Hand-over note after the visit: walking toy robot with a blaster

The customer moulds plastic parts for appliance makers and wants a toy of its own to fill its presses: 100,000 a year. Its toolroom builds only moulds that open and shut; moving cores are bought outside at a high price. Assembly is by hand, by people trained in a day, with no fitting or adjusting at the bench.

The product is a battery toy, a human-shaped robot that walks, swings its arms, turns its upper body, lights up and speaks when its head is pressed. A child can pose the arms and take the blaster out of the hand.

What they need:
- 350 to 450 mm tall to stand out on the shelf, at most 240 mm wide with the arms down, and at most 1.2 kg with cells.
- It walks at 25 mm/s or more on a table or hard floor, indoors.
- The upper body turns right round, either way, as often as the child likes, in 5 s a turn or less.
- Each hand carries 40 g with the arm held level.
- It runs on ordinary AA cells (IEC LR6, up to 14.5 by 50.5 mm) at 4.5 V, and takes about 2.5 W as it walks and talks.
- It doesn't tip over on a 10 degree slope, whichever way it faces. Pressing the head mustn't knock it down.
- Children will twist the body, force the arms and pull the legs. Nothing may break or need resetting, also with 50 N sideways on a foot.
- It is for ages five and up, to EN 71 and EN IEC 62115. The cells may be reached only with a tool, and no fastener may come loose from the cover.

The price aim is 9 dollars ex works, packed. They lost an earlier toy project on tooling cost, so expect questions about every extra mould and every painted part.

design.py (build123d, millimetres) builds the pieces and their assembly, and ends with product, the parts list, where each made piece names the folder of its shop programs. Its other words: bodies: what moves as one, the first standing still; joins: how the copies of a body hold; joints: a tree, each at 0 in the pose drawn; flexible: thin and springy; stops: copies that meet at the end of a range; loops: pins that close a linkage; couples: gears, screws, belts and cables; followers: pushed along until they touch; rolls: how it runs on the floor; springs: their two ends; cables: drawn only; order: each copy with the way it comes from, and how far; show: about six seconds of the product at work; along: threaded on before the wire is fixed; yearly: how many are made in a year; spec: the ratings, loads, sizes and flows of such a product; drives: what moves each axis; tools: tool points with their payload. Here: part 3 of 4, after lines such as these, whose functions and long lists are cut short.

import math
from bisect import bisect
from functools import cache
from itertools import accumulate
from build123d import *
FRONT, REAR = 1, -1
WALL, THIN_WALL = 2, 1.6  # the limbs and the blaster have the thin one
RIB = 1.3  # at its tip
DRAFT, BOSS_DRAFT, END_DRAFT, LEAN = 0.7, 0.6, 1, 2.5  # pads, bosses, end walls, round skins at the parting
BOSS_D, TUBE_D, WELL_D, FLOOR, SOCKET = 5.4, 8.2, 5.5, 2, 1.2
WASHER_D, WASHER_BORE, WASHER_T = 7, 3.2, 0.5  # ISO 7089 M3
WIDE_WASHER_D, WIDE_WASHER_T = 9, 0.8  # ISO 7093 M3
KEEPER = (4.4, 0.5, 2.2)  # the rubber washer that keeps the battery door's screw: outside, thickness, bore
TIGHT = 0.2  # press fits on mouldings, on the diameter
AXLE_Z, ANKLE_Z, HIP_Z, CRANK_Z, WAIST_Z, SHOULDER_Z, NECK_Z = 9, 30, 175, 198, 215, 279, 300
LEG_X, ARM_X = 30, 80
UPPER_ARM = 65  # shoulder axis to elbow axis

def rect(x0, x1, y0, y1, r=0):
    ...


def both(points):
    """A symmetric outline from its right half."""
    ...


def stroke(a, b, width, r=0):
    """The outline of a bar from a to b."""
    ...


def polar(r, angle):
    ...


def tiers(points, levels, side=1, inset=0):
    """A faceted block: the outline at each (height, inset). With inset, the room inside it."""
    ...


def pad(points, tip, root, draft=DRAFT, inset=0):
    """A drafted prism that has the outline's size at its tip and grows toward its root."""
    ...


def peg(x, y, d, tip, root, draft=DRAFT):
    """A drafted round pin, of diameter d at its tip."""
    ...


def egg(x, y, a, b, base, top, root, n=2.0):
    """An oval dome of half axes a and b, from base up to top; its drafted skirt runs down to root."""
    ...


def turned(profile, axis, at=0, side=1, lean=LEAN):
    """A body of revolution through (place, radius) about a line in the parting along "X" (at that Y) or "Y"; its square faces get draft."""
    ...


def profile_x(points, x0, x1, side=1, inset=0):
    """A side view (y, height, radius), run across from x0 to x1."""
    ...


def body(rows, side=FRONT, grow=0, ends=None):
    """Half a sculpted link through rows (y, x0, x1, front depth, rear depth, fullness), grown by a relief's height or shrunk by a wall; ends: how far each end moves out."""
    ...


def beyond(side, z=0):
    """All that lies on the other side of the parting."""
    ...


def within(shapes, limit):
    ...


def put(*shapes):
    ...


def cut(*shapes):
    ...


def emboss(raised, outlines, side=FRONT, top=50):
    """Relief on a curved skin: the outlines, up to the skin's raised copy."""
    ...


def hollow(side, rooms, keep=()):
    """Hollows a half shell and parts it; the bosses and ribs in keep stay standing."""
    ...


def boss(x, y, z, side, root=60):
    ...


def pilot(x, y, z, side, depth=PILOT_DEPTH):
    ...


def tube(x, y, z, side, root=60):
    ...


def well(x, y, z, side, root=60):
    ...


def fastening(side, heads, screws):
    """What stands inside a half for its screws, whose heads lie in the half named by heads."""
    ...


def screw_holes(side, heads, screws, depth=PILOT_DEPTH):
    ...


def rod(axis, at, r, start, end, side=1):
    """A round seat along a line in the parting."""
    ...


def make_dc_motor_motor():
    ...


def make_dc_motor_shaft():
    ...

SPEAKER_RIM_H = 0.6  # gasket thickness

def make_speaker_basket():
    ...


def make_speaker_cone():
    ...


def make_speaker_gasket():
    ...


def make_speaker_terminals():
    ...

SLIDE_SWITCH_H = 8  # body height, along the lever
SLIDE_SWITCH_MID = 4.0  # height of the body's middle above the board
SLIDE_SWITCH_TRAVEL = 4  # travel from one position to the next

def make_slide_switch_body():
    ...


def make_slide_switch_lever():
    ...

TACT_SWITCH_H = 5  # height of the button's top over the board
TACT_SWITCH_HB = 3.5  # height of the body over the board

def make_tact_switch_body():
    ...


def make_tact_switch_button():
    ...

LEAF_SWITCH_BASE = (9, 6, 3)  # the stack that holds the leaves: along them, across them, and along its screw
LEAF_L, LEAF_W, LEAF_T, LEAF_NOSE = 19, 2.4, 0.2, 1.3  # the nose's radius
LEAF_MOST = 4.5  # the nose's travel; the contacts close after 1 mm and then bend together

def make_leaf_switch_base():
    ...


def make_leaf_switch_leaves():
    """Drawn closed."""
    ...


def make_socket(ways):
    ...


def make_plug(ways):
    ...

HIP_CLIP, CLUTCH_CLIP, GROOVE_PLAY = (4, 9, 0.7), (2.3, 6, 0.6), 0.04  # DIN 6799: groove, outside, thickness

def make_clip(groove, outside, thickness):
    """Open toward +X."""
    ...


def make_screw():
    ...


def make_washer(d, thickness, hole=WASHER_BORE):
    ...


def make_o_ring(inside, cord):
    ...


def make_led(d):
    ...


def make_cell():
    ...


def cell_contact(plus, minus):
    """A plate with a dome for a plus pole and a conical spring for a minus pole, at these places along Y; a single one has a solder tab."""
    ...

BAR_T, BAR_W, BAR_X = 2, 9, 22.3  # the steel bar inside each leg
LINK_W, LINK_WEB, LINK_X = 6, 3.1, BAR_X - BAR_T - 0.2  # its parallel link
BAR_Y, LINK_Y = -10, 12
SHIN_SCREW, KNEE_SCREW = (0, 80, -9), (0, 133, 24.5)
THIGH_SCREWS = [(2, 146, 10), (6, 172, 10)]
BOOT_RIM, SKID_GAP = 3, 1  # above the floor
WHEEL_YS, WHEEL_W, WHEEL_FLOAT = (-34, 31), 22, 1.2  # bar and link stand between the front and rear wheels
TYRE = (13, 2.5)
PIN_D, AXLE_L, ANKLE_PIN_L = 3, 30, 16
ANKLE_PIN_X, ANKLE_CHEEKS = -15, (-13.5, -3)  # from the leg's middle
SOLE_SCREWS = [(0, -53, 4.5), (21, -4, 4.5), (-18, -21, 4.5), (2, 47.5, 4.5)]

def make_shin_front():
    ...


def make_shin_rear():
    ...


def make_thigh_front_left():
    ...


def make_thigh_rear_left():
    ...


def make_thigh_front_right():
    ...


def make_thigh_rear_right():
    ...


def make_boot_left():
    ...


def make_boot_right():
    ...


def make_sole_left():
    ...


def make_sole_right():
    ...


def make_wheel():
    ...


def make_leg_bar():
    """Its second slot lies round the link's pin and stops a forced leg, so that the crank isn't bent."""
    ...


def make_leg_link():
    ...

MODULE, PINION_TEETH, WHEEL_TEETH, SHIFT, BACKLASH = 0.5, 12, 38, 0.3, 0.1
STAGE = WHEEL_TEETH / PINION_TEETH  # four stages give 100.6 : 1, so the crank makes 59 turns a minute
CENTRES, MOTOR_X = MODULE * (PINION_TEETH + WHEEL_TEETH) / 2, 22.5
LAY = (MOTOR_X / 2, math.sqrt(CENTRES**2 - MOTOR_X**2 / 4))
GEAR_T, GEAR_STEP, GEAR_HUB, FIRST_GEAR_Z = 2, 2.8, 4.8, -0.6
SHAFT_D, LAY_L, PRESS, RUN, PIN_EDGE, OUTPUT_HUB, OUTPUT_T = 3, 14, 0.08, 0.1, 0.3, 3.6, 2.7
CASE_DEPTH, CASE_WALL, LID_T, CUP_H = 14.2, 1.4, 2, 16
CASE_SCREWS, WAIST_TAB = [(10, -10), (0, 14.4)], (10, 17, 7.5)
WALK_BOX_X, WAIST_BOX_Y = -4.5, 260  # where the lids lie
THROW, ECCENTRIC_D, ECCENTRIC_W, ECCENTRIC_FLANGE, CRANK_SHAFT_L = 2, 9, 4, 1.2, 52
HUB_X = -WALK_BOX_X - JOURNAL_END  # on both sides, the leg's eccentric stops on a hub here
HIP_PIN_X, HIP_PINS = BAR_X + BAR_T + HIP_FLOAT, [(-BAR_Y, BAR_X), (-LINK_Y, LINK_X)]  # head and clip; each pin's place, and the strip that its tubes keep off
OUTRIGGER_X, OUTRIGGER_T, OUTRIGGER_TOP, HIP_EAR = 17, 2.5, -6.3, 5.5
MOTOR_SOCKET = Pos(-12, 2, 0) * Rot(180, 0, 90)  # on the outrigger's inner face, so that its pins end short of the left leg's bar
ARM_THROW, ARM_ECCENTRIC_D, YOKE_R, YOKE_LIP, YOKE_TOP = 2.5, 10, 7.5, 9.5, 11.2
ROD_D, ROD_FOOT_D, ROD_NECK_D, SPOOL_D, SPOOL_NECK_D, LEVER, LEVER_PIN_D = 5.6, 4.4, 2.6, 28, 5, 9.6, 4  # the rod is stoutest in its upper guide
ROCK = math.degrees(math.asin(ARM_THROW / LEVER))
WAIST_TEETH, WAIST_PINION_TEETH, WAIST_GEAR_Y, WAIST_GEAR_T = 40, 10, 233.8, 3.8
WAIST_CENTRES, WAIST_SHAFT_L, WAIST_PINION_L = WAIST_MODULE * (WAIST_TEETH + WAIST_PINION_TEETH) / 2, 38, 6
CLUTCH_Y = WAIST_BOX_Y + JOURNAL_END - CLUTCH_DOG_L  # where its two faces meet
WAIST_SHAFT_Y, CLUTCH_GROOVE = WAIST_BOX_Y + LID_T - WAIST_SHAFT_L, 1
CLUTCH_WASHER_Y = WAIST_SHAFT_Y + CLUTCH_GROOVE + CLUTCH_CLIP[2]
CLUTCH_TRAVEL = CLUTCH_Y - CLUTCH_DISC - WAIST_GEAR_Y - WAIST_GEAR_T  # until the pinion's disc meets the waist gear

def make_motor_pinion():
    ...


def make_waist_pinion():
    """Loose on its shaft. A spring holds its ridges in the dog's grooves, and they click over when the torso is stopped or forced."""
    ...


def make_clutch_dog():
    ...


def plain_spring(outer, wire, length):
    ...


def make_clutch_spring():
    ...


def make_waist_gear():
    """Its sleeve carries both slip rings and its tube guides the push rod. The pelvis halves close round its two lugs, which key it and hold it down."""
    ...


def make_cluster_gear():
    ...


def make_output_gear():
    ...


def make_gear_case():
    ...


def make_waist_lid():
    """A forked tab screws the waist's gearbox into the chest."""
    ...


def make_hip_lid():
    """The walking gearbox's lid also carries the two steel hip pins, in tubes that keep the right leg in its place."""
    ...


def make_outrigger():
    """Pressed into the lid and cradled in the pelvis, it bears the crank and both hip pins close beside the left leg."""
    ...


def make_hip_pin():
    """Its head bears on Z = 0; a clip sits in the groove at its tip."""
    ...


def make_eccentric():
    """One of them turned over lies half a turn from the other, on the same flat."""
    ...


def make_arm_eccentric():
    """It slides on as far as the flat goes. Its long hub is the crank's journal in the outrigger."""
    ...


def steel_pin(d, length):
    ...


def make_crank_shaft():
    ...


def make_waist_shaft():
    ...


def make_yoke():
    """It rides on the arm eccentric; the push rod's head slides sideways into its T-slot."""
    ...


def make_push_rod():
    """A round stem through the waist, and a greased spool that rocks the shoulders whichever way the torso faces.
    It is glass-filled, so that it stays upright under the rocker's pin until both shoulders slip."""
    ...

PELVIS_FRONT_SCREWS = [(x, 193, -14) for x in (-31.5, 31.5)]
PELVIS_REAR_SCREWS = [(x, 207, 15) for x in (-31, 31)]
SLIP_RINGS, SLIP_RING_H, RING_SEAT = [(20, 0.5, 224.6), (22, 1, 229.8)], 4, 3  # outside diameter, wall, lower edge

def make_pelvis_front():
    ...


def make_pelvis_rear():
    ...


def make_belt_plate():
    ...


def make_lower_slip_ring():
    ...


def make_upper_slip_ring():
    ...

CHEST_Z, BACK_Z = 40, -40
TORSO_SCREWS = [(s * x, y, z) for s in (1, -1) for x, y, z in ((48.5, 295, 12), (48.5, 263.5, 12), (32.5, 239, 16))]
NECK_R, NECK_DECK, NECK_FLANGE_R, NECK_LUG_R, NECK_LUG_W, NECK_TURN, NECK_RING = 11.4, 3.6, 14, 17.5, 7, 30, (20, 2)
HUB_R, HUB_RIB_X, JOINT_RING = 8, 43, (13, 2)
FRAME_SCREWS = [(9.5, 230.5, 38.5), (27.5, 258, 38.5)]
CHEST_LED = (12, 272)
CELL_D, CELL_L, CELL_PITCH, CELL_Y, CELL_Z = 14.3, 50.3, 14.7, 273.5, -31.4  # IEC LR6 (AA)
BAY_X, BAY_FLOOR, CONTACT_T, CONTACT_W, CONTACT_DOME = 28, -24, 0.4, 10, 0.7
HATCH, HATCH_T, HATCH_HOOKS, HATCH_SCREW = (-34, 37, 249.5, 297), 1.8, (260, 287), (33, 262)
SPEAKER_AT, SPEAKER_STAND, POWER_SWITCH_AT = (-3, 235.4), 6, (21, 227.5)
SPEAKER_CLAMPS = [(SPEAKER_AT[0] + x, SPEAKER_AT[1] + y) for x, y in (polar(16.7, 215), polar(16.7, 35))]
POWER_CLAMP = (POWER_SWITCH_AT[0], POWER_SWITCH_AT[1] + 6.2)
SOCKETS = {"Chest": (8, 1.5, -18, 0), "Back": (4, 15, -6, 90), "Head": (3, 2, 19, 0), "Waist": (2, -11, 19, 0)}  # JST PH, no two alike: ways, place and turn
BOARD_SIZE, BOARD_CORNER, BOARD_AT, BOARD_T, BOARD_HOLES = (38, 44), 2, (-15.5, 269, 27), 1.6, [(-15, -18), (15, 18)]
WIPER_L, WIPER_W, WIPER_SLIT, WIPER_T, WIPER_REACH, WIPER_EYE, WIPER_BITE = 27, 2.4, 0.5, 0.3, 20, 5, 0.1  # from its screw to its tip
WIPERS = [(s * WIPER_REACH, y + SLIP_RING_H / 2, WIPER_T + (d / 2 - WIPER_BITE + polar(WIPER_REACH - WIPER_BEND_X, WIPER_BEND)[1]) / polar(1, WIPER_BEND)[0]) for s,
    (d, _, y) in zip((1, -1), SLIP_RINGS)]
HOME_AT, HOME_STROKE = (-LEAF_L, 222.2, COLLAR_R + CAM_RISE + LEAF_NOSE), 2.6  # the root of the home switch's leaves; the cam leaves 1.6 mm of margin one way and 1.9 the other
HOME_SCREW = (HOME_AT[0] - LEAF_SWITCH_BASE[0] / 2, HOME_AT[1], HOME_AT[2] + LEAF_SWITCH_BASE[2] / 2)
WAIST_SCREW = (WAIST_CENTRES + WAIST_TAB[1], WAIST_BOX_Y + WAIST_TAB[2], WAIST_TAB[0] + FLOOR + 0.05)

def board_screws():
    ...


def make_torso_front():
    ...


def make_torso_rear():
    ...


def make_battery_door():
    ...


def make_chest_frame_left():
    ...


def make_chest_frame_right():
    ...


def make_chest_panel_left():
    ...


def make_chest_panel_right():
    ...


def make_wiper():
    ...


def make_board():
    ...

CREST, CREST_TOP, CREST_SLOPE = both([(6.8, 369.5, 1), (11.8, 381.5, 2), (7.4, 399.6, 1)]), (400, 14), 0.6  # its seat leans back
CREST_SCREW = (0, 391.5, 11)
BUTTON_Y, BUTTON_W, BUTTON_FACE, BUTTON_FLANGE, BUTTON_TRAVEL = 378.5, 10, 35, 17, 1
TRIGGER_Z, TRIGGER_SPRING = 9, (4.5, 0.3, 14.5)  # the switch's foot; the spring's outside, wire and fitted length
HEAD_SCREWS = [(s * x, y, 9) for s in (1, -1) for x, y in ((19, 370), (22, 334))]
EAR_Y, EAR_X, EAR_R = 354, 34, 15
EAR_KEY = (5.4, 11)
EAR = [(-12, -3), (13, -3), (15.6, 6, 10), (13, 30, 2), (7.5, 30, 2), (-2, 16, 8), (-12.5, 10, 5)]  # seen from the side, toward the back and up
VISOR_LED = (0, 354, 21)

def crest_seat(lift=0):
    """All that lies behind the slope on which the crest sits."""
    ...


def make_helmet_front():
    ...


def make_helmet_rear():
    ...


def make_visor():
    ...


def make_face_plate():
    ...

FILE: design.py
def make_crest():
    half = BUTTON_W / 2 + 0.3
    with BuildPart() as crest:
        put(*within([pad(CREST, 40, 10)], crest_seat(3.4)))
        cut(pad(CREST, 10, 40, inset=1.4).cut(crest_seat(2.4)))  # sunk field inside the rim
        put(*within([pad(rect(x - 0.6, x + 0.6, 389.5, 395), 28, 12, 0) for x in (-4, -2, 0, 2, 4)], crest_seat(3.2)))  # grille
        cut(*crest_seat(0.03).cut(boss(*CREST_SCREW, FRONT)).solids())
        put(peg(*CREST_SCREW[:2], BOSS_D, CREST_SCREW[2], 13, BOSS_DRAFT))
        cut(pilot(*CREST_SCREW, FRONT), pad(rect(-half, half, BUTTON_Y - half, BUTTON_Y + half), 15, 45, 0.55))
    return crest.part


def make_trigger_button():
    half, seat = BUTTON_W / 2, TRIGGER_Z + TACT_SWITCH_HB + TRIGGER_SPRING[2]
    with BuildPart() as button:
        put(tiers(rect(-half, half, -half, half, 0.8), [(BUTTON_FLANGE - 1, 0), (BUTTON_FACE - 1, 0.18), (BUTTON_FACE, 0.9)]),
            pad(rect(-half - 1.3, half + 1.3, -half - 1.3, half + 1.3, 1), BUTTON_FLANGE, BUTTON_FLANGE - 1.4, 0))
        cut(pad(rect(-3.2, 3.2, -3.2, 3.2, 0.5), BUTTON_FACE - WALL, 10).cut(pad(rect(-4, 4, -0.6, 0.6), seat, 36)))
        put(peg(0, 0, 2.8, TRIGGER_Z + TACT_SWITCH_H + BUTTON_TRAVEL - 0.25, BUTTON_FACE - 1))  # the stem clicks the switch in the last quarter millimetre
    return button.part


def make_trigger_spring():
    return plain_spring(*TRIGGER_SPRING)


@cache
def make_ear_left():
    """Lies on Z = 0 against the helmet; its oblong root carries a wide washer, which the helmet halves trap."""
    with BuildPart() as ear:
        put(egg(0, 0, EAR_R, EAR_R, 0.5, 10.5, -1.5, 2.6))
        put(*within([pad(EAR, 10, -1, 2)], profile_x([(-5, -2), (15.5, -2), (15.5, 0.3), (33, 4), (33, 7.7), (9, 8, 10), (-5, 1)], -30, 30)))  # the fin
        cut(beyond(FRONT))
        key = pad(rect(-EAR_KEY[0] / 2, EAR_KEY[0] / 2, -EAR_KEY[1] / 2, EAR_KEY[1] / 2), -WALL - 0.1, 9.5)
        cut(egg(0, 0, EAR_R - WALL, EAR_R - WALL, 0.5, 8.4, -1, 2.6),
            pad([(-7, 7, 1), (13, 7, 1), (11.7, 22, 1), (6.5, 22, 1), (-1, 13.5, 4), (-7, 10, 1)], 5.3, -1, 3, 0.3))
        put(key)
        cut(pilot(0, 0, -WALL - 0.1, FRONT, 8.6))
    return ear.part


def make_ear_right():
    return mirror(make_ear_left(), Plane.YZ)


# ---------------------------------------------------------------- arms
# The pod is drawn about the shoulder axis, X outward. Upper arm and forearm are drawn about the elbow axis, the back of the hand toward +Z.
POD_R, POD_IN, POD_OUT = 23, -21, 24
POD = [(POD_IN, 21), (-17, 21), (-16, POD_R), (16, POD_R), (22, 19), (23, 15), (POD_OUT, 14), (POD_OUT, 8), (25.3, 7)]
POD_ROOM = [(POD_IN + WALL, 19.4), (-15.8, 19.4), (-15, POD_R - THIN_WALL), (15.5, POD_R - THIN_WALL), (20.5, 18), (21.8, 13)]
SKIRT, SKIRT_LEVELS = [(-16, -29), (16, -29), (17.5, -10), (-17, -10)], [(-3, 0), (15.5, 0.4), (18.5, 2)]
POD_SCREWS = [(2, 12.5, 7), (10.5, -7, 7)]
HUB_WINDOW, HUB_CHEEK, HUB_BACK, HUB_FLANGE = 15.5, 2.5, (16, 19), (54.2, 56.2)  # the bow round the spool, and the flanges inside the shoulders' walls
HUB_END, JOINT_GROOVE = 70.8, JOINT_RING[0] / 2 + 0.05  # the friction rings are squeezed 17 % and slip at 0.25 N m
POD_RIB, STUB_RIB = (-14.6, -11.4), (-23.5, -20.3)  # the seats of the friction rings
HUB_RING_X, ARM_TOP = ARM_X + sum(POD_RIB) / 2 - 0.45, UPPER_ARM - 29.3
ELBOW_R, ELBOW_RANGE = 13.5, 60
ELBOW_RING, ELBOW_LUG, ELBOW_STOP = (7, 2), 14, 16  # the ring is squeezed 20 % and slips at 0.15 N m; half the lug's angle, and each stop's
UPPER = ((0, -12.4, 12.4, 13, 13, 3.2), (12, -13, 13, 14, 14.5, 3.4), (24, -14, 14, 15, 15, 3.5), (ARM_TOP, -14.3, 14.3, 15.3, 15.3, 3.5))
UPPER_SCREW = (0, 25, 3)
FOREARM = ((-78, -11, 12, 9, 11, 3), (-74.5, -15, 17, 12.5, 15.5, 3), (-64.5, -16.5, 19, 14.5, 17.5, 3), (-56, -14.3, 15.7, 13.7, 14.5, 3),
    (-49.5, -12.3, 12.5, 12, 11.5, 3), (-40, -13.5, 13.5, 13, 13, 3), (-26, -15.3, 15.3, 15.3, 15, 3), (-14.2, -14, 14, 14, 14, 3))
TONGUE_ROW = (0, -12.9, 12.9, 13, 13, 3)
FOREARM_SCREWS = [(0, -26, 2), (-9, -65, 2)]
GRIP_Y, GRIP_D, GRIP_FLOOR = -65, 9, -1.5
ELBOW_SEAT = -3.4  # where the elbow's washer bears


def make_shoulder_hub():
    """One greased rocker runs through both shoulders; the push rod's spool works on the pin across its bow.
    Each pod grips an O-ring and has no stop, so a forced arm slips and strains nothing."""
    rib0, rib1, groove, cheek = ARM_X + POD_RIB[0], ARM_X + POD_RIB[1], JOINT_GROOVE, HUB_WINDOW + HUB_CHEEK
    discs = [[(27, 7), (29, 7)], [(35, HUB_R), (37, HUB_R)], [(HUB_RIB_X - 1.5, HUB_R), (HUB_RIB_X + 1.5, HUB_R)],
        [(HUB_FLANGE[0], 11), (HUB_FLANGE[1], 11), (HUB_FLANGE[1], HUB_R), (59, HUB_R)],
        [(HUB_RING_X - 2.25, HUB_R), (HUB_RING_X - 1.15, HUB_R), (HUB_RING_X - 1.15, groove), (HUB_RING_X + 1.15, groove), (HUB_RING_X + 1.15, HUB_R),
            (rib1 + 0.25, HUB_R), (rib1 + 0.25, 11), (HUB_END, 11)]]
    web = [(HUB_WINDOW + 1, -4), (26, -7.5), (rib0, -7.5), (rib0, 7.5), (35, 7.5), (cheek - 0.5, HUB_BACK[1] - 0.5), (HUB_WINDOW + 1, HUB_BACK[1] - 0.5)]
    with BuildPart() as hub:
        for side in (1, -1):
            put(pad(web, side * 1.2, 0, 0), pad(rect(HUB_WINDOW + 1, 28, -1.1, 1.1), side * 5.5, 0, 1), pad(rect(28, rib0, -1.1, 1.1), side * 7.7, 0, 1))
        put(*(turned(d, "X", lean=1.2) for d in discs))
        cut(*(pad(rect(*x, y - 1.7, y + 1.7), side * 0.7, side * 12) for x in ((HUB_FLANGE[0] + 1.3, 57.6), (rib1 + 0.22, HUB_END + 1))
            for side in (1, -1) for y in (-2.4, 2.4)))  # the flanges are cored
        mirror(about=Plane.YZ)
        bow = both([(HUB_WINDOW, HUB_BACK[0], 2), (HUB_WINDOW, -4.5), (cheek, -4.5), (cheek, HUB_BACK[1], 1)])
        put(*(pad(bow, side * 4.5, 0, 1) for side in (1, -1)), rod("X", LEVER, LEVER_PIN_D / 2, -HUB_WINDOW - 1, HUB_WINDOW + 1))
    return hub.part


@cache
def pod_half(side):
    """Of the left shoulder."""
    barrel = lambda grow: turned([(-20, POD_R + grow), (16, POD_R + grow), (22 + grow, 18.5)], "X", 0, side)
    with BuildPart() as pod:
        put(turned(POD, "X", 0, side), tiers(SKIRT, SKIRT_LEVELS, side))
        put(*within([pad(o, side * 30, -side) for o in ([(-14, -2), (3, -2), (7, 4), (7, 30), (-14, 30)], rect(10.2, 13.8, 20, 30))], barrel(1.8)))  # shoulder plates
        put(*within([pad([(-13, -17), (15, -17), (15, 30), (9, 30), (9, 2), (2, -5)], side * 30, -side)], barrel(0.8)))  # band
        put(*within([pad(rect(-8, -2, y, y + 2.6), side * 30, side * 10) for y in (2, 6.5, 11)], barrel(2.6)))
        put(*(pad(rect(23, 27, y - 1, y + 1), side * 3.5, -side, 2) for y in (-3.6, 3.6)))  # studs on the end cap
        hollow(side, [turned(POD_ROOM, "X", 0, side), tiers(SKIRT, SKIRT_LEVELS, side, THIN_WALL)],
               [*fastening(side, REAR, POD_SCREWS), pad(rect(*POD_RIB, -17, 26), 0, side * 30, 0.55), pad(rect(-18, 18, *STUB_RIB), 0, side * 30, 0.55)])
        cut(rod("X", 0, HUB_R + 0.2, -24, -10.8, side), rod("Y", 0, HUB_R + 0.2, -31, -19.5, side), *screw_holes(side, REAR, POD_SCREWS, 10))
    return pod.part


def make_pod_front_left():
    return pod_half(FRONT)


def make_pod_rear_left():
    return pod_half(REAR)


def make_pod_front_right():
    return mirror(pod_half(FRONT), Plane.YZ)


def make_pod_rear_right():
    return mirror(pod_half(REAR), Plane.YZ)


def swivel_stub(side):
    rib0, rib1, groove = UPPER_ARM + STUB_RIB[0], UPPER_ARM + STUB_RIB[1], JOINT_GROOVE
    return turned([(ARM_TOP - 1, HUB_R), (rib0 + 0.4, HUB_R), (rib0 + 0.4, groove), (rib1 - 0.4, groove), (rib1 - 0.4, HUB_R), (rib1 + 0.25, HUB_R),
        (rib1 + 0.25, 10.5), (rib1 + 2.2, 10.5)], "Y", 0, side, 1.2)


def elbow_cup(side, height, inset=0):
    """The round end of one leaf of the elbow."""
    r, h = ELBOW_R - inset, height - inset
    corners = [(0, -3 - inset), (r + 0.05, -3 - inset), (r - 0.25, h - 4), (r - 1.6, h - 1.4), (r - 5, h), (0, h)]
    return Solid.revolve(Face(Wire.make_polygon([(0, a, side * z) for a, z in corners])), 360, Axis.Z)


def sector(inner, outer, start, end):
    return [polar(inner, start), polar(outer, start), polar(outer, end), polar(inner, end)]


def make_upper_arm_outer():
    top, gland = 16.5, ELBOW_RING[1] * 0.4
    with BuildPart() as arm:
        put(body(UPPER), elbow_cup(FRONT, top), swivel_stub(FRONT))
        emboss(body(UPPER, FRONT, 1), [rect(x - 1.2, x + 1.2, 14.5, ARM_TOP - 2) for x in (-5.5, 0, 5.5)], top=18)
        put(*(pad(stroke(polar(3, a), polar(8.2, a), 1.2), top + 0.6, top - 1, 0) for a in range(0, 360, 45)), peg(0, 0, 4, top + 0.9, top - 1, 5))  # star on the disc
        hollow(FRONT, [body(UPPER, FRONT, -THIN_WALL, (-1, -WALL)), elbow_cup(FRONT, top, THIN_WALL), rod("Y", 0, 4.6, ARM_TOP - 4, ARM_TOP + 14)], [
            boss(*UPPER_SCREW, FRONT), peg(0, 0, 5.2, ELBOW_SEAT, 20, 0.52), peg(0, 0, ELBOW_RING[0] + 0.1, 0.9, 20, 0.52), peg(0, 0, 10.2, gland + 1.4, 20, 0.52),
            pad(sector(6.3, 10.9, 90 - ELBOW_LUG, 90 + ELBOW_LUG), -3, 20, 0.52), pad(rect(-14, 14, 8, 8 + RIB), 0.3, 20, 0.55),
                pad(rect(-1.3, 1.3, 4, 7), gland + 1.6, 20, 0.55)])  # stop lug and its ties
        cut(pilot(*UPPER_SCREW, FRONT, 9.5), pilot(0, 0, ELBOW_SEAT, FRONT, 17))
    return arm.part


def make_upper_arm_inner():
    rows = ((ELBOW_R + 0.8, *UPPER[1][1:]), *UPPER[2:])
    with BuildPart() as arm:
        put(body(rows, REAR), swivel_stub(REAR))
        hollow(REAR, [body(rows, REAR, -THIN_WALL, (-WALL, -WALL)), rod("Y", 0, 4.6, ARM_TOP - 4, ARM_TOP + 14, REAR)], [tube(*UPPER_SCREW, REAR)])
        cut(well(*UPPER_SCREW, REAR))
    return arm.part


def socket_ribs(side):
    """Two frames that hold the blaster's grip, and the floor that it stops on."""
    half = GRIP_D / 2 + 2.5
    return [pad(rect(x - RIB, x, GRIP_Y - half, GRIP_Y + half), 0, side * 30, BOSS_DRAFT) for x in (GRIP_FLOOR - 0.1, 3, 12)]


def socket_notch(side):
    """The socket is square; the blaster's round peg is pressed between its four walls."""
    return pad(rect(GRIP_FLOOR + 0.5, 32, GRIP_Y - GRIP_D / 2, GRIP_Y + GRIP_D / 2), side * GRIP_D / 2, -side, 0.52)


@cache
def make_forearm_back_right():
    armour, guard = rect(-9.5, 9.5, -39, -18, 3.5), [(-10.5, -54.5, 1), (11, -54.5, 1), (13.5, -68, 1), (-12, -68, 1)]
    armour_levels, guard_levels = [(6, -0.6), (17, 0), (19, 1.8)], [(5, -0.6), (18.5, 0), (21, 2)]
    with BuildPart() as arm:
        put(body(FOREARM))
        put(tiers(armour, armour_levels), tiers(guard, guard_levels), tiers(rect(-5, 5, -35, -22, 2), [(18, 0), (20.4, 1)]))
        put(*(pad(rect(-5, 5, y, y + 1.6, 0.5), 14.6, 10) for y in (-42, -45, -48, -51)), *(pad(rect(x - 0.8, x + 0.8, -64, -58.5), 21.9, 20) for x in (-4, 0, 4)))  # wrist ribs, knuckle vents
        put(*(pad(rect(x - 0.9, x + 0.9, y, y + 1), 17, 6) for y in (-60, -62, -64) for x in (12.1 - (y + 60) * 0.19, -11.2 + (y + 60) * 0.11)))  # vents in the guard's flanks
        put(*(egg(x, -73.3, 3.6, 5.4, 4, z, -2, 2.6) for x, z in ((-10.2, 12), (-2.9, 14.3), (4.4, 14.3), (11.7, 12.5))))  # knuckles
        hollow(FRONT, [body(FOREARM, FRONT, -THIN_WALL), tiers(armour, armour_levels, inset=THIN_WALL), tiers(guard, guard_levels, inset=THIN_WALL)],
            [*fastening(FRONT, REAR, FOREARM_SCREWS), *socket_ribs(FRONT)])
        cut(socket_notch(FRONT), *screw_holes(FRONT, REAR, FOREARM_SCREWS, 9))
    return arm.part


@cache
def make_forearm_palm_right():
    rows, straight, bent = (*FOREARM, TONGUE_ROW), 90 + ELBOW_LUG + 0.5, 90 - ELBOW_LUG - 0.5 - ELBOW_RANGE
    with BuildPart() as arm:
        put(body(rows, REAR), elbow_cup(REAR, 13.6))
        put(*(egg(x, -71.8, 3.6, 7, -3, -z, 3, 2.6) for x, z in ((-10.2, 15.8), (-2.9, 19), (4.4, 19), (11.7, 16.3))))  # fingers
        put(egg(9.5, -59.5, 7, 4.8, -6, -18.2, 2, 2.4))  # thumb
        hollow(REAR, [body(rows, REAR, -THIN_WALL, (-THIN_WALL, -1)), elbow_cup(REAR, 13.6, THIN_WALL)], [
            *fastening(REAR, REAR, FOREARM_SCREWS), *socket_ribs(REAR), peg(0, 0, 11.2, 0.6, -20),
            *(pad(sector(5.2, 12.6, a, a + ELBOW_STOP), -0.3, -20, 0.52) for a in (straight, bent - ELBOW_STOP))])  # the elbow's stops
        cut(socket_notch(REAR), *screw_holes(REAR, REAR, FOREARM_SCREWS), peg(0, 0, WASHER_D + 0.5, ELBOW_SEAT + 0.05, -20).fuse(peg(0, 0, 5.45, -5, 2, 0)))
    return arm.part


def make_forearm_back_left():
    return mirror(make_forearm_back_right(), Plane.YZ)


def make_forearm_palm_left():
    return mirror(make_forearm_palm_right(), Plane.YZ)


# ---------------------------------------------------------------- blaster
# The barrel points along -Y from the body's rear face; the grip points along -X into the fist.
GUN_X, GUN_GRIP = 39.5, -27
GUN_BODY = [(-13, 0, 1.5), (13, 0, 1.5), (13, -48), (16.4, -52), (16.4, -70, 1), (-22, -70, 2), (-22, -60, 2), (-13, -52)]
GUN_LEVELS = [(-3, 0), (7.5, 0.3), (11, 3)]
GUN_BRIDGE, BRIDGE_LEVELS = [(8, -1), (25, -1), (25, -34), (8, -34)], [(-3, 0), (5, 0.2), (6.5, 1.4)]
SCOPE_X, SCOPE = 26, [(-50, 6.6), (-49, 7.6), (-42, 7.6), (-41, 6.8), (-30, 6.8), (-29, 8), (-8, 8), (-7, 6.9), (-0.4, 6.9)]
SIGHT = [(30, -1.5), (38, -4, 1), (38, -20, 1), (33, -27), (30, -27)]
GUN_SCREWS = [(-4.5, -14, -1), (15.5, -9, 1.4), (-12.5, -63, -1)]
MUZZLE, MUZZLE_Y, MUZZLE_RAIL = rect(-8, 13.2, -6.5, 6.5, 3), (-107, -65.3), 13.4
MUZZLE_FLANGE, MUZZLE_PLAY = 1.7, 0.2  # its flange lies between two ribs of each half


def blaster_half(side):
    r, end, knob = (GRIP_D + TIGHT) / 2, GRIP_FLOOR + 0.6 - GUN_X, [(-2, 8), (2, 8), (2.5, 10), (11.5, 10), (13, 8.6)]
    grip = [(end, r - 0.6), (end + 1, r), (-18.5, r)]  # the peg inside the fist
    ledge = MUZZLE_Y[1] - MUZZLE_FLANGE - MUZZLE_PLAY
    with BuildPart() as gun:
        put(tiers(GUN_BODY, GUN_LEVELS, side), tiers(GUN_BRIDGE, BRIDGE_LEVELS, side), turned(SCOPE, "Y", SCOPE_X, side), turned(knob, "Y", -1, side),
            turned(grip, "X", GUN_GRIP, side))
        put(tiers(rect(-19.5, -10, GUN_GRIP - 6.4, GUN_GRIP + 6.4), [(-3, 0), (5.6, 0.2), (6.4, 0.9)], side))  # the grip's square neck
        put(tiers([(-10, -22), (1, -20), (1, -48), (-10, -45)], [(9, 0), (11.9, 0.7)], side), tiers(rect(3.5, 8.5, -44, -4), [(9, 0), (12.2, 1)], side),
            tiers(rect(-5, 9, -67, -52), [(8, 0), (12, 1)], side))  # side plates
        put(*(pad(rect(-8, -1, y, y + 1.3), side * 12.5, side * 11, 0) for y in range(-42, -24, 3)), egg(15.5, -24, 3.4, 8.5, side * 6, side * 9.6, side * 4.8, 3),
            pad(SIGHT, side * 2.2, -side, 2))
        put(*(pad(rect(SCOPE_X - 2.5, SCOPE_X + 2.5, y, y + 1.1), side * 8.8, side * 6) for y in (-23, -20.8, -18.6, -16.4)),  # ribs on the scope,
            *(pad(stroke((x - 0.7, y + 0.8), (x + 0.7, y - 0.8), 1.1), side * 6, -side) for x, y in ((-14.8 - 1.8 * k, -53.6 - 1.6 * k) for k in range(4))),  # on the magazine,
            pad(rect(-8.6, -7, -64, -53, 0.6), side * 12.2, side * 10))  # and beside it
        if side == REAR:
            put(peg(-1, -57, 9.5, -21, -10, 1.5))  # the side stud
        rooms = [tiers(GUN_BODY, GUN_LEVELS, side, THIN_WALL), tiers(GUN_BRIDGE, BRIDGE_LEVELS, side, THIN_WALL),
            turned([(-47.8, 4.9), (-28.5, 4.9), (-27.5, 5.9), (-9.5, 5.9), (-8.5, 4.9), (-2.6, 4.9)], "Y", SCOPE_X, side),
            turned([(-4, 6), (3.6, 6), (4.2, 8), (10.8, 8)], "Y", -1, side),
                 turned([(end + 1.8, 2.7), (-17.5, 2.7), (-17, 4.4), (-9, 4.4)], "X", GUN_GRIP, side), *([peg(-1, -57, 5.6, -19, -5, 1.5)] if side == REAR else [])]
        hollow(side, rooms, [*fastening(side, FRONT, GUN_SCREWS), pad(rect(-6, 11, MUZZLE_Y[1] + 0.15, MUZZLE_Y[1] + 1.4), 0, side * 12),
            pad(rect(-6, 11, ledge - RIB, ledge), 0, side * 12)])
        cut(Plane.XZ.offset(67) * pad([(x, y if side * y > 0 else -side * 9, r) for x, y, r in MUZZLE], 0, 4, 0, -0.15))
        cut(*screw_holes(side, FRONT, GUN_SCREWS, 6.8), pad(rect(12, MUZZLE_RAIL + 0.55, -71, -67.2), side * 2.1, -side))
    return gun.part


def make_blaster_outer():
    return blaster_half(FRONT)


def make_blaster_inner():
    return blaster_half(REAR)


def make_muzzle():
    """Drawn along its barrel: the flange lies on Z = 0."""
    length = MUZZLE_Y[1] - MUZZLE_Y[0]
    with BuildPart() as muzzle:
        put(pad(MUZZLE, length, 0, 0.6, 0.43), pad(MUZZLE, MUZZLE_FLANGE, 0, 0, -0.7))
        put(pad(rect(11.5, MUZZLE_RAIL, -1.5, 1.5), length - 1, 1, 0.6))  # the front sight runs back as a rail
        cut(*(pad(rect(x - 0.8, x + 0.8, s * 5.8, s * 9), 7, length + 1, 0.6) for x in (-2, 8) for s in (1, -1)))
        cut(pad(MUZZLE, length - WALL, -1, 0.6, WALL + 0.3), peg(6.5, 0, 5, length - 4, length + 1), peg(-1.5, 0, 4, length - 4, length + 1))
    return muzzle.part

# ---------------------------------------------------------------- where the pieces sit
RIGHT, LEFT = -1, 1  # the robot's own; its right arm is at -x
HANDS = {RIGHT: "right", LEFT: "left"}
PITCH, SWIVEL, BEND, GUN_TURN = {RIGHT: 23, LEFT: 15}, {RIGHT: 78, LEFT: 56}, {RIGHT: 23, LEFT: 44}, 21

FACING = Plane.XZ.location
WALK_BOX = Plane((WALK_BOX_X, CRANK_Z, 0), x_dir=(0, 0, 1), z_dir=(1, 0, 0)).location
WAIST_BOX = Plane((WAIST_CENTRES, WAIST_BOX_Y, 0), x_dir=(0, 0, 1), z_dir=(0, 1, 0)).location
BOXES = {"walk": FACING * WALK_BOX, "waist": FACING * WAIST_BOX}
OVER = Rot(180, 0, 0)
LEG = {h: FACING * Pos(h * LEG_X, 0, 0) for h in HANDS}
FOOT = {h: Pos(h * LEG_X, 0, BOOT_RIM) for h in HANDS}
HUB = Pos(0, 0, SHOULDER_Z) * Rot(ROCK, 0, 0)  # the push rod is at its top: walking swings the arms forward from where they stand, and back to there
PODS = {h: FACING * Pos(h * ARM_X, SHOULDER_Z, 0) * Rot(-PITCH[h], 0, 0) for h in HANDS}
ARMS = {h: PODS[h] * Pos(0, -UPPER_ARM, 0) * Rot(0, h * (90 - SWIVEL[h]), 0) for h in HANDS}
FISTS = {h: ARMS[h] * Rot(0, 0, -h * BEND[h]) for h in HANDS}
GUN = FISTS[RIGHT] * Pos(GUN_X, GRIP_Y, 0) * Rot(GUN_TURN, 0, 0) * Pos(0, -GUN_GRIP, 0)
EARS = {h: FACING * Pos(h * EAR_X, EAR_Y, 0) * Rot(0, h * 90, 0) for h in HANDS}
BOARD = FACING * Pos(*BOARD_AT) * Rot(0, 180, 0)
SPEAKER = FACING * Pos(*SPEAKER_AT, BACK_Z + WALL + SPEAKER_STAND) * Rot(0, 180, 0)
POWER = FACING * Pos(*POWER_SWITCH_AT, BACK_Z + WALL + SLIDE_SWITCH_H) * Rot(0, 180, 0)
TRIGGER = FACING * Pos(0, BUTTON_Y, TRIGGER_Z)
HOME = FACING * Pos(*HOME_AT)
OUTRIGGER_AT = BOXES["walk"] * Pos(0, 0, OUTRIGGER_X - WALK_BOX_X)
CLUTCH = BOXES["waist"] * Pos(0, 0, -WAIST_BOX_Y)  # its Z is the height above the floor
PLUGS = {**{name: (ways, BOARD * Pos(x, y, BOARD_T) * Rot(0, 0, turn)) for name, (ways, x, y, turn) in SOCKETS.items()}, "Motor": (2, OUTRIGGER_AT * MOTOR_SOCKET)}
WHEELS = {(h, end): (h * LEG_X, y, AXLE_Z) for h in HANDS for end, y in zip(("front", "rear"), WHEEL_YS)}


def across(x, y, z, way=1):
    """A place whose Z points along x, and whose X points to the rear."""
    return Plane((x, y, z), x_dir=(0, 1, 0), z_dir=(way, 0, 0)).location


def meshed(phase, count, other, angle):
    """The phase at which a gear of other teeth, lying toward angle, meshes with one of count teeth."""
    return angle + 180 - (180 - count * (angle - phase)) / other


def gear_train():
    """The output gear, the three cluster gears from the output back, and the motor's pinion, in the gearbox's frame."""
    centres, phase, places = [(0, 0), LAY, (0, 0), LAY, (MOTOR_X, 0)], 0, []
    for k, centre in enumerate(centres):
        if k:
            phase = meshed(phase, WHEEL_TEETH, PINION_TEETH, math.degrees(math.atan2(centre[1] - centres[k - 1][1], centre[0] - centres[k - 1][0])))
        places.append(Pos(*centre, FIRST_GEAR_Z - (3 - k) * GEAR_STEP if k < 4 else -0.3) * Rot(0, 0, phase))
    return places


def screwed(place, side, screws):
    return [place * Pos(x, y, z + side * FLOOR) * (OVER if side == REAR else Pos()) for x, y, z in screws]


def from_inside(place, spots):
    return [place * Pos(*spot) * OVER for spot in spots]


TRAIN = gear_train()
WASHERS = {
    **{f"{HANDS[h]} elbow": [ARMS[h] * Pos(0, 0, ELBOW_SEAT) * OVER] for h in HANDS},
    "speaker": [FACING * Pos(x, y, BACK_Z + WALL + SPEAKER_STAND + SPEAKER_RIM_H + 0.5) for x, y in SPEAKER_CLAMPS],
}
WIDE_WASHERS = {
    **{f"{HANDS[h]} ear": [EARS[h] * Pos(0, 0, -WALL - 0.1) * OVER] for h in HANDS},
    "power switch": [FACING * Pos(*POWER_CLAMP, BACK_Z + WALL + SLIDE_SWITCH_H)],
}
SCREWS = {
    **{name: [place * Pos(0, 0, WASHER_T) for place in places] for name, places in WASHERS.items()},
    **{name: [place * Pos(0, 0, WIDE_WASHER_T) for place in places] for name, places in WIDE_WASHERS.items()},
    **{f"{name} box": [box * Pos(x, y, LID_T) for x, y in CASE_SCREWS] for name, box in BOXES.items()},
    **{f"{HANDS[h]} sole": screwed(FOOT[h], REAR, [(h * x, y, z) for x, y, z in SOLE_SCREWS]) for h in HANDS},
    **{f"{HANDS[h]} thigh": screwed(LEG[h], REAR, [(h * x, y, z) for x, y, z in THIGH_SCREWS]) for h in HANDS},
    **{f"{HANDS[h]} shin": screwed(LEG[h], FRONT, [SHIN_SCREW, KNEE_SCREW]) for h in HANDS},
    **{f"{HANDS[h]} pod": screwed(PODS[h], REAR, [(h * x, y, z) for x, y, z in POD_SCREWS]) for h in HANDS},
    **{f"{HANDS[h]} upper arm": screwed(ARMS[h], REAR, [UPPER_SCREW]) for h in HANDS},
    **{f"{HANDS[h]} forearm": screwed(FISTS[h], REAR, [(-h * x, y, z) for x, y, z in FOREARM_SCREWS]) for h in HANDS},
    "pelvis front": screwed(FACING, FRONT, PELVIS_FRONT_SCREWS),
    "pelvis rear": screwed(FACING, REAR, PELVIS_REAR_SCREWS),
    "frames": screwed(FACING, REAR, [(h * x, y, z) for h in HANDS for x, y, z in FRAME_SCREWS]),
    "board": from_inside(FACING, [(x, y, BOARD_AT[2] - BOARD_T) for x, y in board_screws()]),
    "wipers": from_inside(FACING, [(x, y, z - WIPER_T) for x, y, z in WIPERS]),
    "home": from_inside(FACING, [(*HOME_SCREW[:2], HOME_SCREW[2] - LEAF_SWITCH_BASE[2])]),
    "waist tab": from_inside(FACING, [(*WAIST_SCREW[:2], WAIST_TAB[0] - 0.06)]),
    "torso": screwed(FACING, REAR, TORSO_SCREWS),
    "door": from_inside(FACING, [(*HATCH_SCREW, BACK_Z - HATCH_T)]),
    "crest": screwed(FACING, REAR, [CREST_SCREW]),
    "head": screwed(FACING, REAR, HEAD_SCREWS),
    "blaster": screwed(GUN, FRONT, GUN_SCREWS),
}

if __name__ == "__main__":
    screw, washer, cluster, wheel, cell, eccentric = make_screw(), make_washer(WASHER_D, WASHER_T), make_cluster_gear(), make_wheel(), make_cell(), make_eccentric()
    shin_front, shin_rear, arm_outer, arm_inner = make_shin_front(), make_shin_rear(), make_upper_arm_outer(), make_upper_arm_inner()
    case, output_gear, motor_pinion, motor, rotor = make_gear_case(), make_output_gear(), make_motor_pinion(), make_dc_motor_motor(), make_dc_motor_shaft()
    bar, link, wiper, tyre, joint_ring, elbow_ring, chest_led = make_leg_bar(), make_leg_link(), make_wiper(), make_o_ring(*TYRE), make_o_ring(*JOINT_RING), make_o_ring(*ELBOW_RING), make_led(5)
    axle, ankle_pin, lay_shaft = steel_pin(PIN_D, AXLE_L), steel_pin(PIN_D, ANKLE_PIN_L), steel_pin(SHAFT_D, LAY_L)
    wide_washer, hip_pin, hip_clip = make_washer(WIDE_WASHER_D, WIDE_WASHER_T), make_hip_pin(), make_clip(*HIP_CLIP)
    bridge = cell_contact([-CELL_PITCH / 2], [CELL_PITCH / 2])
    motor_place, ankle_x, cell_end = Pos(MOTOR_X, 0, LID_T) * Rot(180, 0, 90), LEG_X + ANKLE_PIN_X, BAY_X - CONTACT_T - CONTACT_DOME
    in_bay = lambda end, row: FACING * Plane((end * BAY_X, CELL_Y + row * CELL_PITCH, CELL_Z), x_dir=(0, 0, end), z_dir=(-end, 0, 0)).location
    assembly = Compound(children=[
        FACING * make_pelvis_front(),  # Pelvis front-1
        FACING * make_pelvis_rear(),  # Pelvis rear-1
        FACING * make_belt_plate(),  # Belt plate-1
        *[box * case for box in BOXES.values()],  # Gear case
        BOXES["walk"] * make_hip_lid(),  # Hip lid-1
        BOXES["waist"] * make_waist_lid(),  # Waist lid-1
        *[box * motor_place * motor for box in BOXES.values()],  # Motor
        *[box * motor_place * rotor for box in BOXES.values()],  # Motor shaft
        *[box * TRAIN[4] * motor_pinion for box in BOXES.values()],  # Motor pinion
        *[box * place * cluster for box in BOXES.values() for place in TRAIN[1:4]],  # Cluster gear
        *[box * TRAIN[0] * output_gear for box in BOXES.values()],  # Output gear
        *[box * Pos(*LAY, 1 - LAY_L) * lay_shaft for box in BOXES.values()],  # Lay shaft
        BOXES["walk"] * Pos(0, 0, -CRANK_SHAFT_L / 2 - WALK_BOX_X) * make_crank_shaft(),  # Crank shaft-1
        *[across(h * (HUB_X + ECCENTRIC_FLANGE), 0, CRANK_Z, h) * Rot(0, 0, 90) * eccentric for h in HANDS],  # Eccentric
        across(-ECCENTRIC_W / 2, 0, CRANK_Z) * Rot(0, 0, 90) * make_arm_eccentric(),  # Arm eccentric-1
        OUTRIGGER_AT * make_outrigger(),  # Outrigger-1
        across(0, 0, CRANK_Z + ARM_THROW) * make_yoke(),  # Yoke-1
        across(0, 0, CRANK_Z + ARM_THROW) * make_push_rod(),  # Push rod-1
        Pos(0, 0, WAIST_GEAR_Y) * make_waist_gear(),  # Waist gear-1
        Pos(0, 0, SLIP_RINGS[0][2]) * make_lower_slip_ring(),  # Lower slip ring-1
        Pos(0, 0, SLIP_RINGS[1][2]) * make_upper_slip_ring(),  # Upper slip ring-1
        CLUTCH * Pos(0, 0, WAIST_SHAFT_Y) * make_waist_shaft(),  # Waist shaft-1
        CLUTCH * Pos(0, 0, CLUTCH_Y) * make_clutch_dog(),  # Clutch dog-1
        CLUTCH * Pos(0, 0, CLUTCH_Y) * make_waist_pinion(),  # Waist pinion-1
        CLUTCH * Pos(0, 0, CLUTCH_WASHER_Y + WASHER_T) * make_clutch_spring(),  # Clutch spring-1
        CLUTCH * Pos(0, 0, CLUTCH_WASHER_Y) * washer,  # Clutch washer-1
        CLUTCH * Pos(0, 0, WAIST_SHAFT_Y + CLUTCH_GROOVE) * make_clip(*CLUTCH_CLIP),  # Clutch clip-1
        *[across(h * (BAR_X + BAR_T / 2) - BAR_T / 2, BAR_Y, 0) * bar for h in HANDS],  # Leg bar
        *[across(h * (LINK_X + BAR_T / 2) - BAR_T / 2, LINK_Y, 0) * link for h in HANDS],  # Leg link
        *[across(-HIP_PIN_X, y, HIP_Z) * hip_pin for y in (BAR_Y, LINK_Y)],  # Hip pin
        *[across(HIP_PIN_X + GROOVE_PLAY / 2, y, HIP_Z) * Rot(0, 0, 90) * hip_clip for y in (BAR_Y, LINK_Y)],  # Hip clip
        *[across(h * ankle_x, y, ANKLE_Z, h) * ankle_pin for h in HANDS for y in (BAR_Y, LINK_Y)],  # Ankle pin
        LEG[RIGHT] * make_thigh_front_right(),  # Thigh front right-1
        LEG[RIGHT] * make_thigh_rear_right(),  # Thigh rear right-1
        LEG[LEFT] * make_thigh_front_left(),  # Thigh front left-1
        LEG[LEFT] * make_thigh_rear_left(),  # Thigh rear left-1
        *[place * shin_front for place in LEG.values()],  # Shin front
        *[place * shin_rear for place in LEG.values()],  # Shin rear
        FOOT[RIGHT] * make_boot_right(),  # Boot right-1
        FOOT[LEFT] * make_boot_left(),  # Boot left-1
        FOOT[RIGHT] * make_sole_right(),  # Sole right-1
        FOOT[LEFT] * make_sole_left(),  # Sole left-1
        *[across(*at) * wheel for at in WHEELS.values()],  # Wheel
        *[across(*at) * Pos(0, 0, s * (WHEEL_W / 2 - 1.9)) * tyre for at in WHEELS.values() for s in (-1, 1)],  # Tyre
        *[across(*at) * Pos(0, 0, -AXLE_L / 2) * axle for at in WHEELS.values()],  # Axle
        FACING * make_torso_front(),  # Torso front-1
        FACING * make_torso_rear(),  # Torso rear-1
        FACING * make_chest_frame_right(),  # Chest frame right-1
        FACING * make_chest_frame_left(),  # Chest frame left-1
        FACING * make_chest_panel_right(),  # Chest panel right-1
        FACING * make_chest_panel_left(),  # Chest panel left-1
        *[FACING * Pos(h * CHEST_LED[0], CHEST_LED[1], CHEST_Z - WALL - 1) * chest_led for h in HANDS],  # Chest LED
        BOARD * make_board(),  # Board-1
        *[FACING * Pos(x, y, z - WIPER_T) * Rot(0, 0, 180 * (x > 0)) * wiper for x, y, z in WIPERS],  # Wiper
        PLUGS["Chest"][1] * make_socket(PLUGS["Chest"][0]),  # Chest socket-1
        PLUGS["Chest"][1] * make_plug(PLUGS["Chest"][0]),  # Chest plug-1
        PLUGS["Back"][1] * make_socket(PLUGS["Back"][0]),  # Back socket-1
        PLUGS["Back"][1] * make_plug(PLUGS["Back"][0]),  # Back plug-1
        PLUGS["Head"][1] * make_socket(PLUGS["Head"][0]),  # Head socket-1
        PLUGS["Head"][1] * make_plug(PLUGS["Head"][0]),  # Head plug-1
        PLUGS["Waist"][1] * make_socket(PLUGS["Waist"][0]),  # Waist socket-1
        PLUGS["Waist"][1] * make_plug(PLUGS["Waist"][0]),  # Waist plug-1
        PLUGS["Motor"][1] * make_socket(PLUGS["Motor"][0]),  # Motor socket-1
        PLUGS["Motor"][1] * make_plug(PLUGS["Motor"][0]),  # Motor plug-1
        HOME * make_leaf_switch_base(),  # Home switch-1
        HOME * make_leaf_switch_leaves(),  # Home switch lever-1
        SPEAKER * make_speaker_basket(),  # Speaker-1
        SPEAKER * make_speaker_cone(),  # Speaker cone-1
        SPEAKER * make_speaker_gasket(),  # Speaker gasket-1
        SPEAKER * make_speaker_terminals(),  # Speaker terminals-1
        POWER * make_slide_switch_body(),  # Power switch-1
        POWER * make_slide_switch_lever(),  # Power switch lever-1
        in_bay(-1, -1) * Rot(0, 0, 180) * cell_contact([], [0]),  # Minus contact-1
        *[in_bay(end, -end / 2) * bridge for end in (1, -1)],  # Bridge contact
        in_bay(1, 1) * cell_contact([0], []),  # Plus contact-1
        *[across(way * (cell_end - CELL_L), -CELL_Z, CELL_Y + row * CELL_PITCH, way) * cell for row, way in ((-1, 1), (0, -1), (1, 1))],  # Cell
        FACING * make_battery_door(),  # Battery door-1
        FACING * Pos(*HATCH_SCREW, BACK_Z - KEEPER[1]) * make_washer(*KEEPER),  # Screw keeper-1
        FACING * make_helmet_front(),  # Helmet front-1
        FACING * make_helmet_rear(),  # Helmet rear-1
        FACING * make_visor(),  # Visor-1
        FACING * make_face_plate(),  # Face-1
        FACING * make_crest(),  # Crest-1
        EARS[RIGHT] * make_ear_right(),  # Ear right-1
        EARS[LEFT] * make_ear_left(),  # Ear left-1
        FACING * Pos(0, BUTTON_Y, 0) * make_trigger_button(),  # Trigger button-1
        TRIGGER * Pos(0, 0, TACT_SWITCH_HB) * make_trigger_spring(),  # Trigger spring-1
        TRIGGER * make_tact_switch_body(),  # Trigger switch-1
        TRIGGER * make_tact_switch_button(),  # Trigger switch button-1
        FACING * Pos(*VISOR_LED) * Pos(0, 0, -1) * make_led(3),  # Visor LED-1
        Pos(0, 0, NECK_Z - NECK_DECK / 2) * make_o_ring(*NECK_RING),  # Neck ring-1
        HUB * make_shoulder_hub(),  # Shoulder hub-1
        *[across(h * HUB_RING_X, 0, SHOULDER_Z) * joint_ring for h in HANDS],  # Shoulder ring
        PODS[RIGHT] * make_pod_front_right(),  # Pod front right-1
        PODS[RIGHT] * make_pod_rear_right(),  # Pod rear right-1
        PODS[LEFT] * make_pod_front_left(),  # Pod front left-1
        PODS[LEFT] * make_pod_rear_left(),  # Pod rear left-1
        *[place * Pos(0, sum(STUB_RIB) / 2, 0) * Rot(90, 0, 0) * joint_ring for place in PODS.values()],  # Swivel ring
        *[place * arm_outer for place in ARMS.values()],  # Upper arm outer
        *[place * arm_inner for place in ARMS.values()],  # Upper arm inner
        *[place * Pos(0, 0, 1.4) * elbow_ring for place in ARMS.values()],  # Elbow ring
        FISTS[RIGHT] * make_forearm_back_right(),  # Forearm back right-1
        FISTS[RIGHT] * make_forearm_palm_right(),  # Forearm palm right-1
        FISTS[LEFT] * make_forearm_back_left(),  # Forearm back left-1
        FISTS[LEFT] * make_forearm_palm_left(),  # Forearm palm left-1
        GUN * make_blaster_outer(),  # Blaster outer-1
        GUN * make_blaster_inner(),  # Blaster inner-1
        GUN * Pos(0, MUZZLE_Y[1], 0) * Rot(90, 0, 0) * make_muzzle(),  # Muzzle-1
        *[place * washer for places in WASHERS.values() for place in places],  # Washer
        *[place * wide_washer for places in WIDE_WASHERS.values() for place in places],  # Wide washer
        *[place * screw for places in SCREWS.values() for place in places],  # Screw
    ])


# ---------------------------------------------------------------- the product
def copies(piece, table, *groups):
    """The names of the screws or washers in these groups."""
    owners = [name for name, places in table.items() for _ in places]
    return [f"{piece}-{k}" for k, name in enumerate(owners, 1) if name in groups]


def screws(*groups):
    return copies("Screw", SCREWS, *groups)


def washers(*groups):
    return copies("Washer", WASHERS, *groups) + copies("Wide washer", WIDE_WASHERS, *groups)


def point(place, x=0, y=0, z=0):
    return [round(v, 3) for v in (place * Pos(x, y, z)).position]


def way(place, x=0, y=0, z=0):
    return [round(v, 5) for v in (place * Pos(x, y, z)).position - place.position]


def made(material, finish, *names, **more):
    return {name: {"folder": name.lower().replace(" ", "_"), "material": material, "finish": finish, **more} for name in names}


def unit(name, parts):
    return {piece: {"bought": name, "material": material, "finish": finish, "grams": grams} for piece, material, finish, grams in parts}


def handed(*names):
    return [f"{name} {hand}" for name in names for hand in HANDS.values()]


def hinge(name, on, at, axis, moves=None, **more):
    return {"name": name, "type": "hinge", "on": on, "moves": moves or name, "at": list(at), "axis": list(axis), **more}


def slide(name, on, at, axis, travel, **more):
    return {**hinge(name, on, at, axis, range=list(travel), **more), "type": "slide"}


def step(names, source=None, travel=15, **more):
    return {"put": [names] if isinstance(names, str) else list(names), **({"from": list(source), "travel": travel} if source else {}), **more}


def group(name, *steps):
    return {"group": name, "steps": list(steps)}


def fasten(name):
    """The steps that put in a group's washers and screws."""
    source = way(SCREWS[name][0], z=1)
    return [*([step(washers(name), source, 40)] if washers(name) else []), step(screws(name), source, 60)]


X, UP, DOWN, AHEAD, BEHIND = (1, 0, 0), (0, 0, 1), (0, 0, -1), (0, -1, 0), (0, 1, 0)
NUMBER = {RIGHT: 1, LEFT: 2}
bodies = {"pelvis": ["Pelvis front-1"],
          "torso": ["Torso front-1", "Torso rear-1", *(f"{n}-1" for n in handed("Chest frame", "Chest panel")), "Chest LED-1", "Chest LED-2", "Board-1", "Wiper-1",
              "Wiper-2", "Home switch-1", *(f"{name} {part}-1" for name in SOCKETS for part in ("socket", "plug")),
                    "Speaker-1", "Speaker cone-1", "Speaker gasket-1", "Speaker terminals-1", "Power switch-1", "Minus contact-1", "Plus contact-1",
                        "Bridge contact-1", "Bridge contact-2", "Cell-1", "Cell-2", "Cell-3",
                    "Battery door-1", "Screw keeper-1", "Gear case-2", "Waist lid-1", "Motor-2", "Lay shaft-2", *washers("speaker", "power switch"),
                        *screws("speaker", "power switch", "waist box", "waist tab", "frames", "board", "wipers", "home", "torso", "door")],
          "head": ["Helmet front-1", "Helmet rear-1", "Visor-1", "Face-1", "Crest-1", "Ear right-1", "Ear left-1", "Trigger spring-1", "Trigger switch-1",
              "Visor LED-1", "Neck ring-1",
                   *washers("right ear", "left ear"), *screws("right ear", "left ear", "crest", "head")],
          "crank": ["Crank shaft-1", "Output gear-1", "Eccentric-1", "Eccentric-2", "Arm eccentric-1"], "push rod": ["Push rod-1"], "yoke": ["Yoke-1"],
          "waist pinion": ["Waist shaft-1", "Output gear-2", "Clutch dog-1", "Clutch spring-1", "Clutch washer-1", "Clutch clip-1"], "clutch": ["Waist pinion-1"],
          "rocker": ["Shoulder hub-1", "Shoulder ring-1", "Shoulder ring-2"],
          "trigger": ["Trigger button-1"], "trigger click": ["Trigger switch button-1"], "home lever": ["Home switch lever-1"], "power": ["Power switch lever-1"]}
joints = [hinge("crank", "pelvis", (0, 0, CRANK_Z), X),
          hinge("waist", "pelvis", (0, 0, WAIST_Z), UP, "torso"),
          hinge("waist pinion", "torso", (WAIST_CENTRES, 0, WAIST_GEAR_Y), UP),
          slide("clutch", "waist pinion", (WAIST_CENTRES, 0, CLUTCH_Y), DOWN, (0, CLUTCH_TRAVEL)),
          slide("yoke", "pelvis", (0, 0, CRANK_Z + ARM_THROW), UP, (-2 * ARM_THROW, 0)),
          hinge("push rod", "yoke", (0, 0, CRANK_Z + ARM_THROW + YOKE_LIP), UP),  # the rocker's pin takes it round with the torso
          hinge("rocker", "torso", (0, 0, SHOULDER_Z), (-1, 0, 0), range=[0, 2 * ROCK]),
          hinge("neck", "torso", (0, 0, NECK_Z), UP, "head", range=[-NECK_TURN, NECK_TURN], holds_by=["Neck ring-1", "Torso front-1"]),
          slide("trigger", "head", point(TRIGGER, z=BUTTON_FACE - TRIGGER_Z), BEHIND, (0, BUTTON_TRAVEL)),
          slide("trigger click", "head", point(TRIGGER, z=TACT_SWITCH_H), BEHIND, (0, 0.25)),
          hinge("home lever", "torso", point(HOME), way(HOME, y=-1), range=[math.degrees(math.asin((mm - HOME_STROKE) / LEAF_L)) for mm in (0, LEAF_MOST)]),
          slide("power", "torso", point(POWER, z=SLIDE_SWITCH_MID), way(POWER, x=1), (0, SLIDE_SWITCH_TRAVEL))]
couples = [{"follows": "waist pinion", "drive": "waist", "ratio": WAIST_TEETH / WAIST_PINION_TEETH, "between": ["Waist pinion-1", "Waist gear-1"]}]
loops = [{"between": ["yoke", "crank"], "type": "slot", "at": [0, 0, CRANK_Z + ARM_THROW], "axis": X, "along": BEHIND},
         {"between": ["push rod", "rocker"], "type": "slot", "at": point(HUB, y=LEVER), "axis": X, "along": BEHIND}]
followers = [{"joint": "trigger click", "between": ["Trigger switch button-1", "Trigger button-1"], "toward": -1},
             {"joint": "home lever", "between": ["Home switch lever-1", "Pelvis front-1"], "toward": -1}]
stops = [*({"joint": "neck", "at": s * NECK_TURN, "between": ["Helmet front-1", "Torso front-1"]} for s in (-1, 1)),
         {"joint": "trigger", "at": 0, "between": ["Trigger button-1", "Helmet front-1"]},
             {"joint": "trigger", "at": BUTTON_TRAVEL, "between": ["Trigger button-1", "Trigger switch button-1"]}]
joins = [["Belt plate-1", "Pelvis front-1", "glue"], ["Outrigger-1", "Hip lid-1", "press"], ["Clutch dog-1", "Waist shaft-1", "press"],
         *([f"Eccentric-{k}", "Crank shaft-1", "press"] for k in (1, 2)),
         ["Lower slip ring-1", "Waist gear-1", "press"], ["Upper slip ring-1", "Waist gear-1", "press"], ["Motor socket-1", "Outrigger-1", "press"],
         *([f"{name} socket-1", "Board-1", "solder"] for name in SOCKETS), *([f"{name} plug-1", f"{name} socket-1", "press"] for name in PLUGS),
         ["Chest LED-1", "Torso front-1", "glue"], ["Chest LED-2", "Torso front-1", "glue"], ["Visor LED-1", "Visor-1", "glue"],
             ["Trigger switch-1", "Helmet rear-1", "press"],
         *([f"{n}", "Torso rear-1", "press"] for n in ("Minus contact-1", "Plus contact-1", "Bridge contact-1", "Bridge contact-2")),  # the plates hold by barbs on their edges
         ["Blaster outer-1", "Forearm back right-1", "press"], ["Blaster inner-1", "Forearm palm right-1", "press"]]  # a push fit, made and parted by hand
order = []

for k, (name, on, output, shaft, lid) in enumerate((("walk", "pelvis", "crank", "Crank shaft-1", "Hip lid-1"),
    ("waist", "torso", "waist pinion", "Waist shaft-1", "Waist lid-1"))):
    box, n, drive, gear = BOXES[name], k + 1, output, f"Output gear-{k + 1}"
    axis, back = way(box, z=1), way(box, z=-1)
    clusters = [f"Cluster gear-{3 * k + i}" for i in (1, 2, 3)]
    for place, piece, joint in zip(TRAIN[1:], [*clusters, f"Motor pinion-{n}"], (f"{name} gear 3", f"{name} gear 2", f"{name} gear 1", f"{name} rotor")):
        bodies[joint] = [piece]
        joints.append(hinge(joint, on, point(box * place), axis))
        couples.append({"follows": joint, "drive": drive, "ratio": -STAGE, "between": [piece, gear]})
        drive, gear = joint, piece
    bodies[drive].append(f"Motor shaft-{n}")
    joins += [[gear, f"Motor shaft-{n}", "press"], [f"Output gear-{n}", shaft, "press"]]
    order += [group(f"{name} lid", step(lid), step([f"Motor-{n}", f"Motor shaft-{n}"], axis, 40), step(gear, back, 12)),
              group(f"{name} output", step(shaft), step(f"Output gear-{n}", back, 35)),
              group(f"{name} box", step(f"Gear case-{n}"), step(f"Lay shaft-{n}", axis, 25), step(f"@{name} output", axis, 45),
                  *(step(c, axis, 45) for c in clusters), step(f"@{name} lid", axis, 65), *fasten(f"{name} box"),
                    *([*(step(f"{c}-1", back, 25) for c in ("Clutch dog", "Waist pinion", "Clutch spring", "Clutch washer")), step("Clutch clip-1", BEHIND)] if k else []))]
waist_box = ["Gear case-2", "Waist lid-1", "Motor-2", "Lay shaft-2", *screws("waist box"),
             *(name for part in ("clutch", "waist pinion", "waist gear 3", "waist gear 2", "waist gear 1", "waist rotor") for name in bodies[part])]
order.append(group("outrigger", step("Outrigger-1"), step("Motor socket-1", (-1, 0, 0))))
legs = [step("@walk box"), step("Yoke-1", X, 35), step("Arm eccentric-1", X, 35), step("@outrigger", X, 35), step("Eccentric-1", (-1, 0, 0)), step("Eccentric-2", X)]
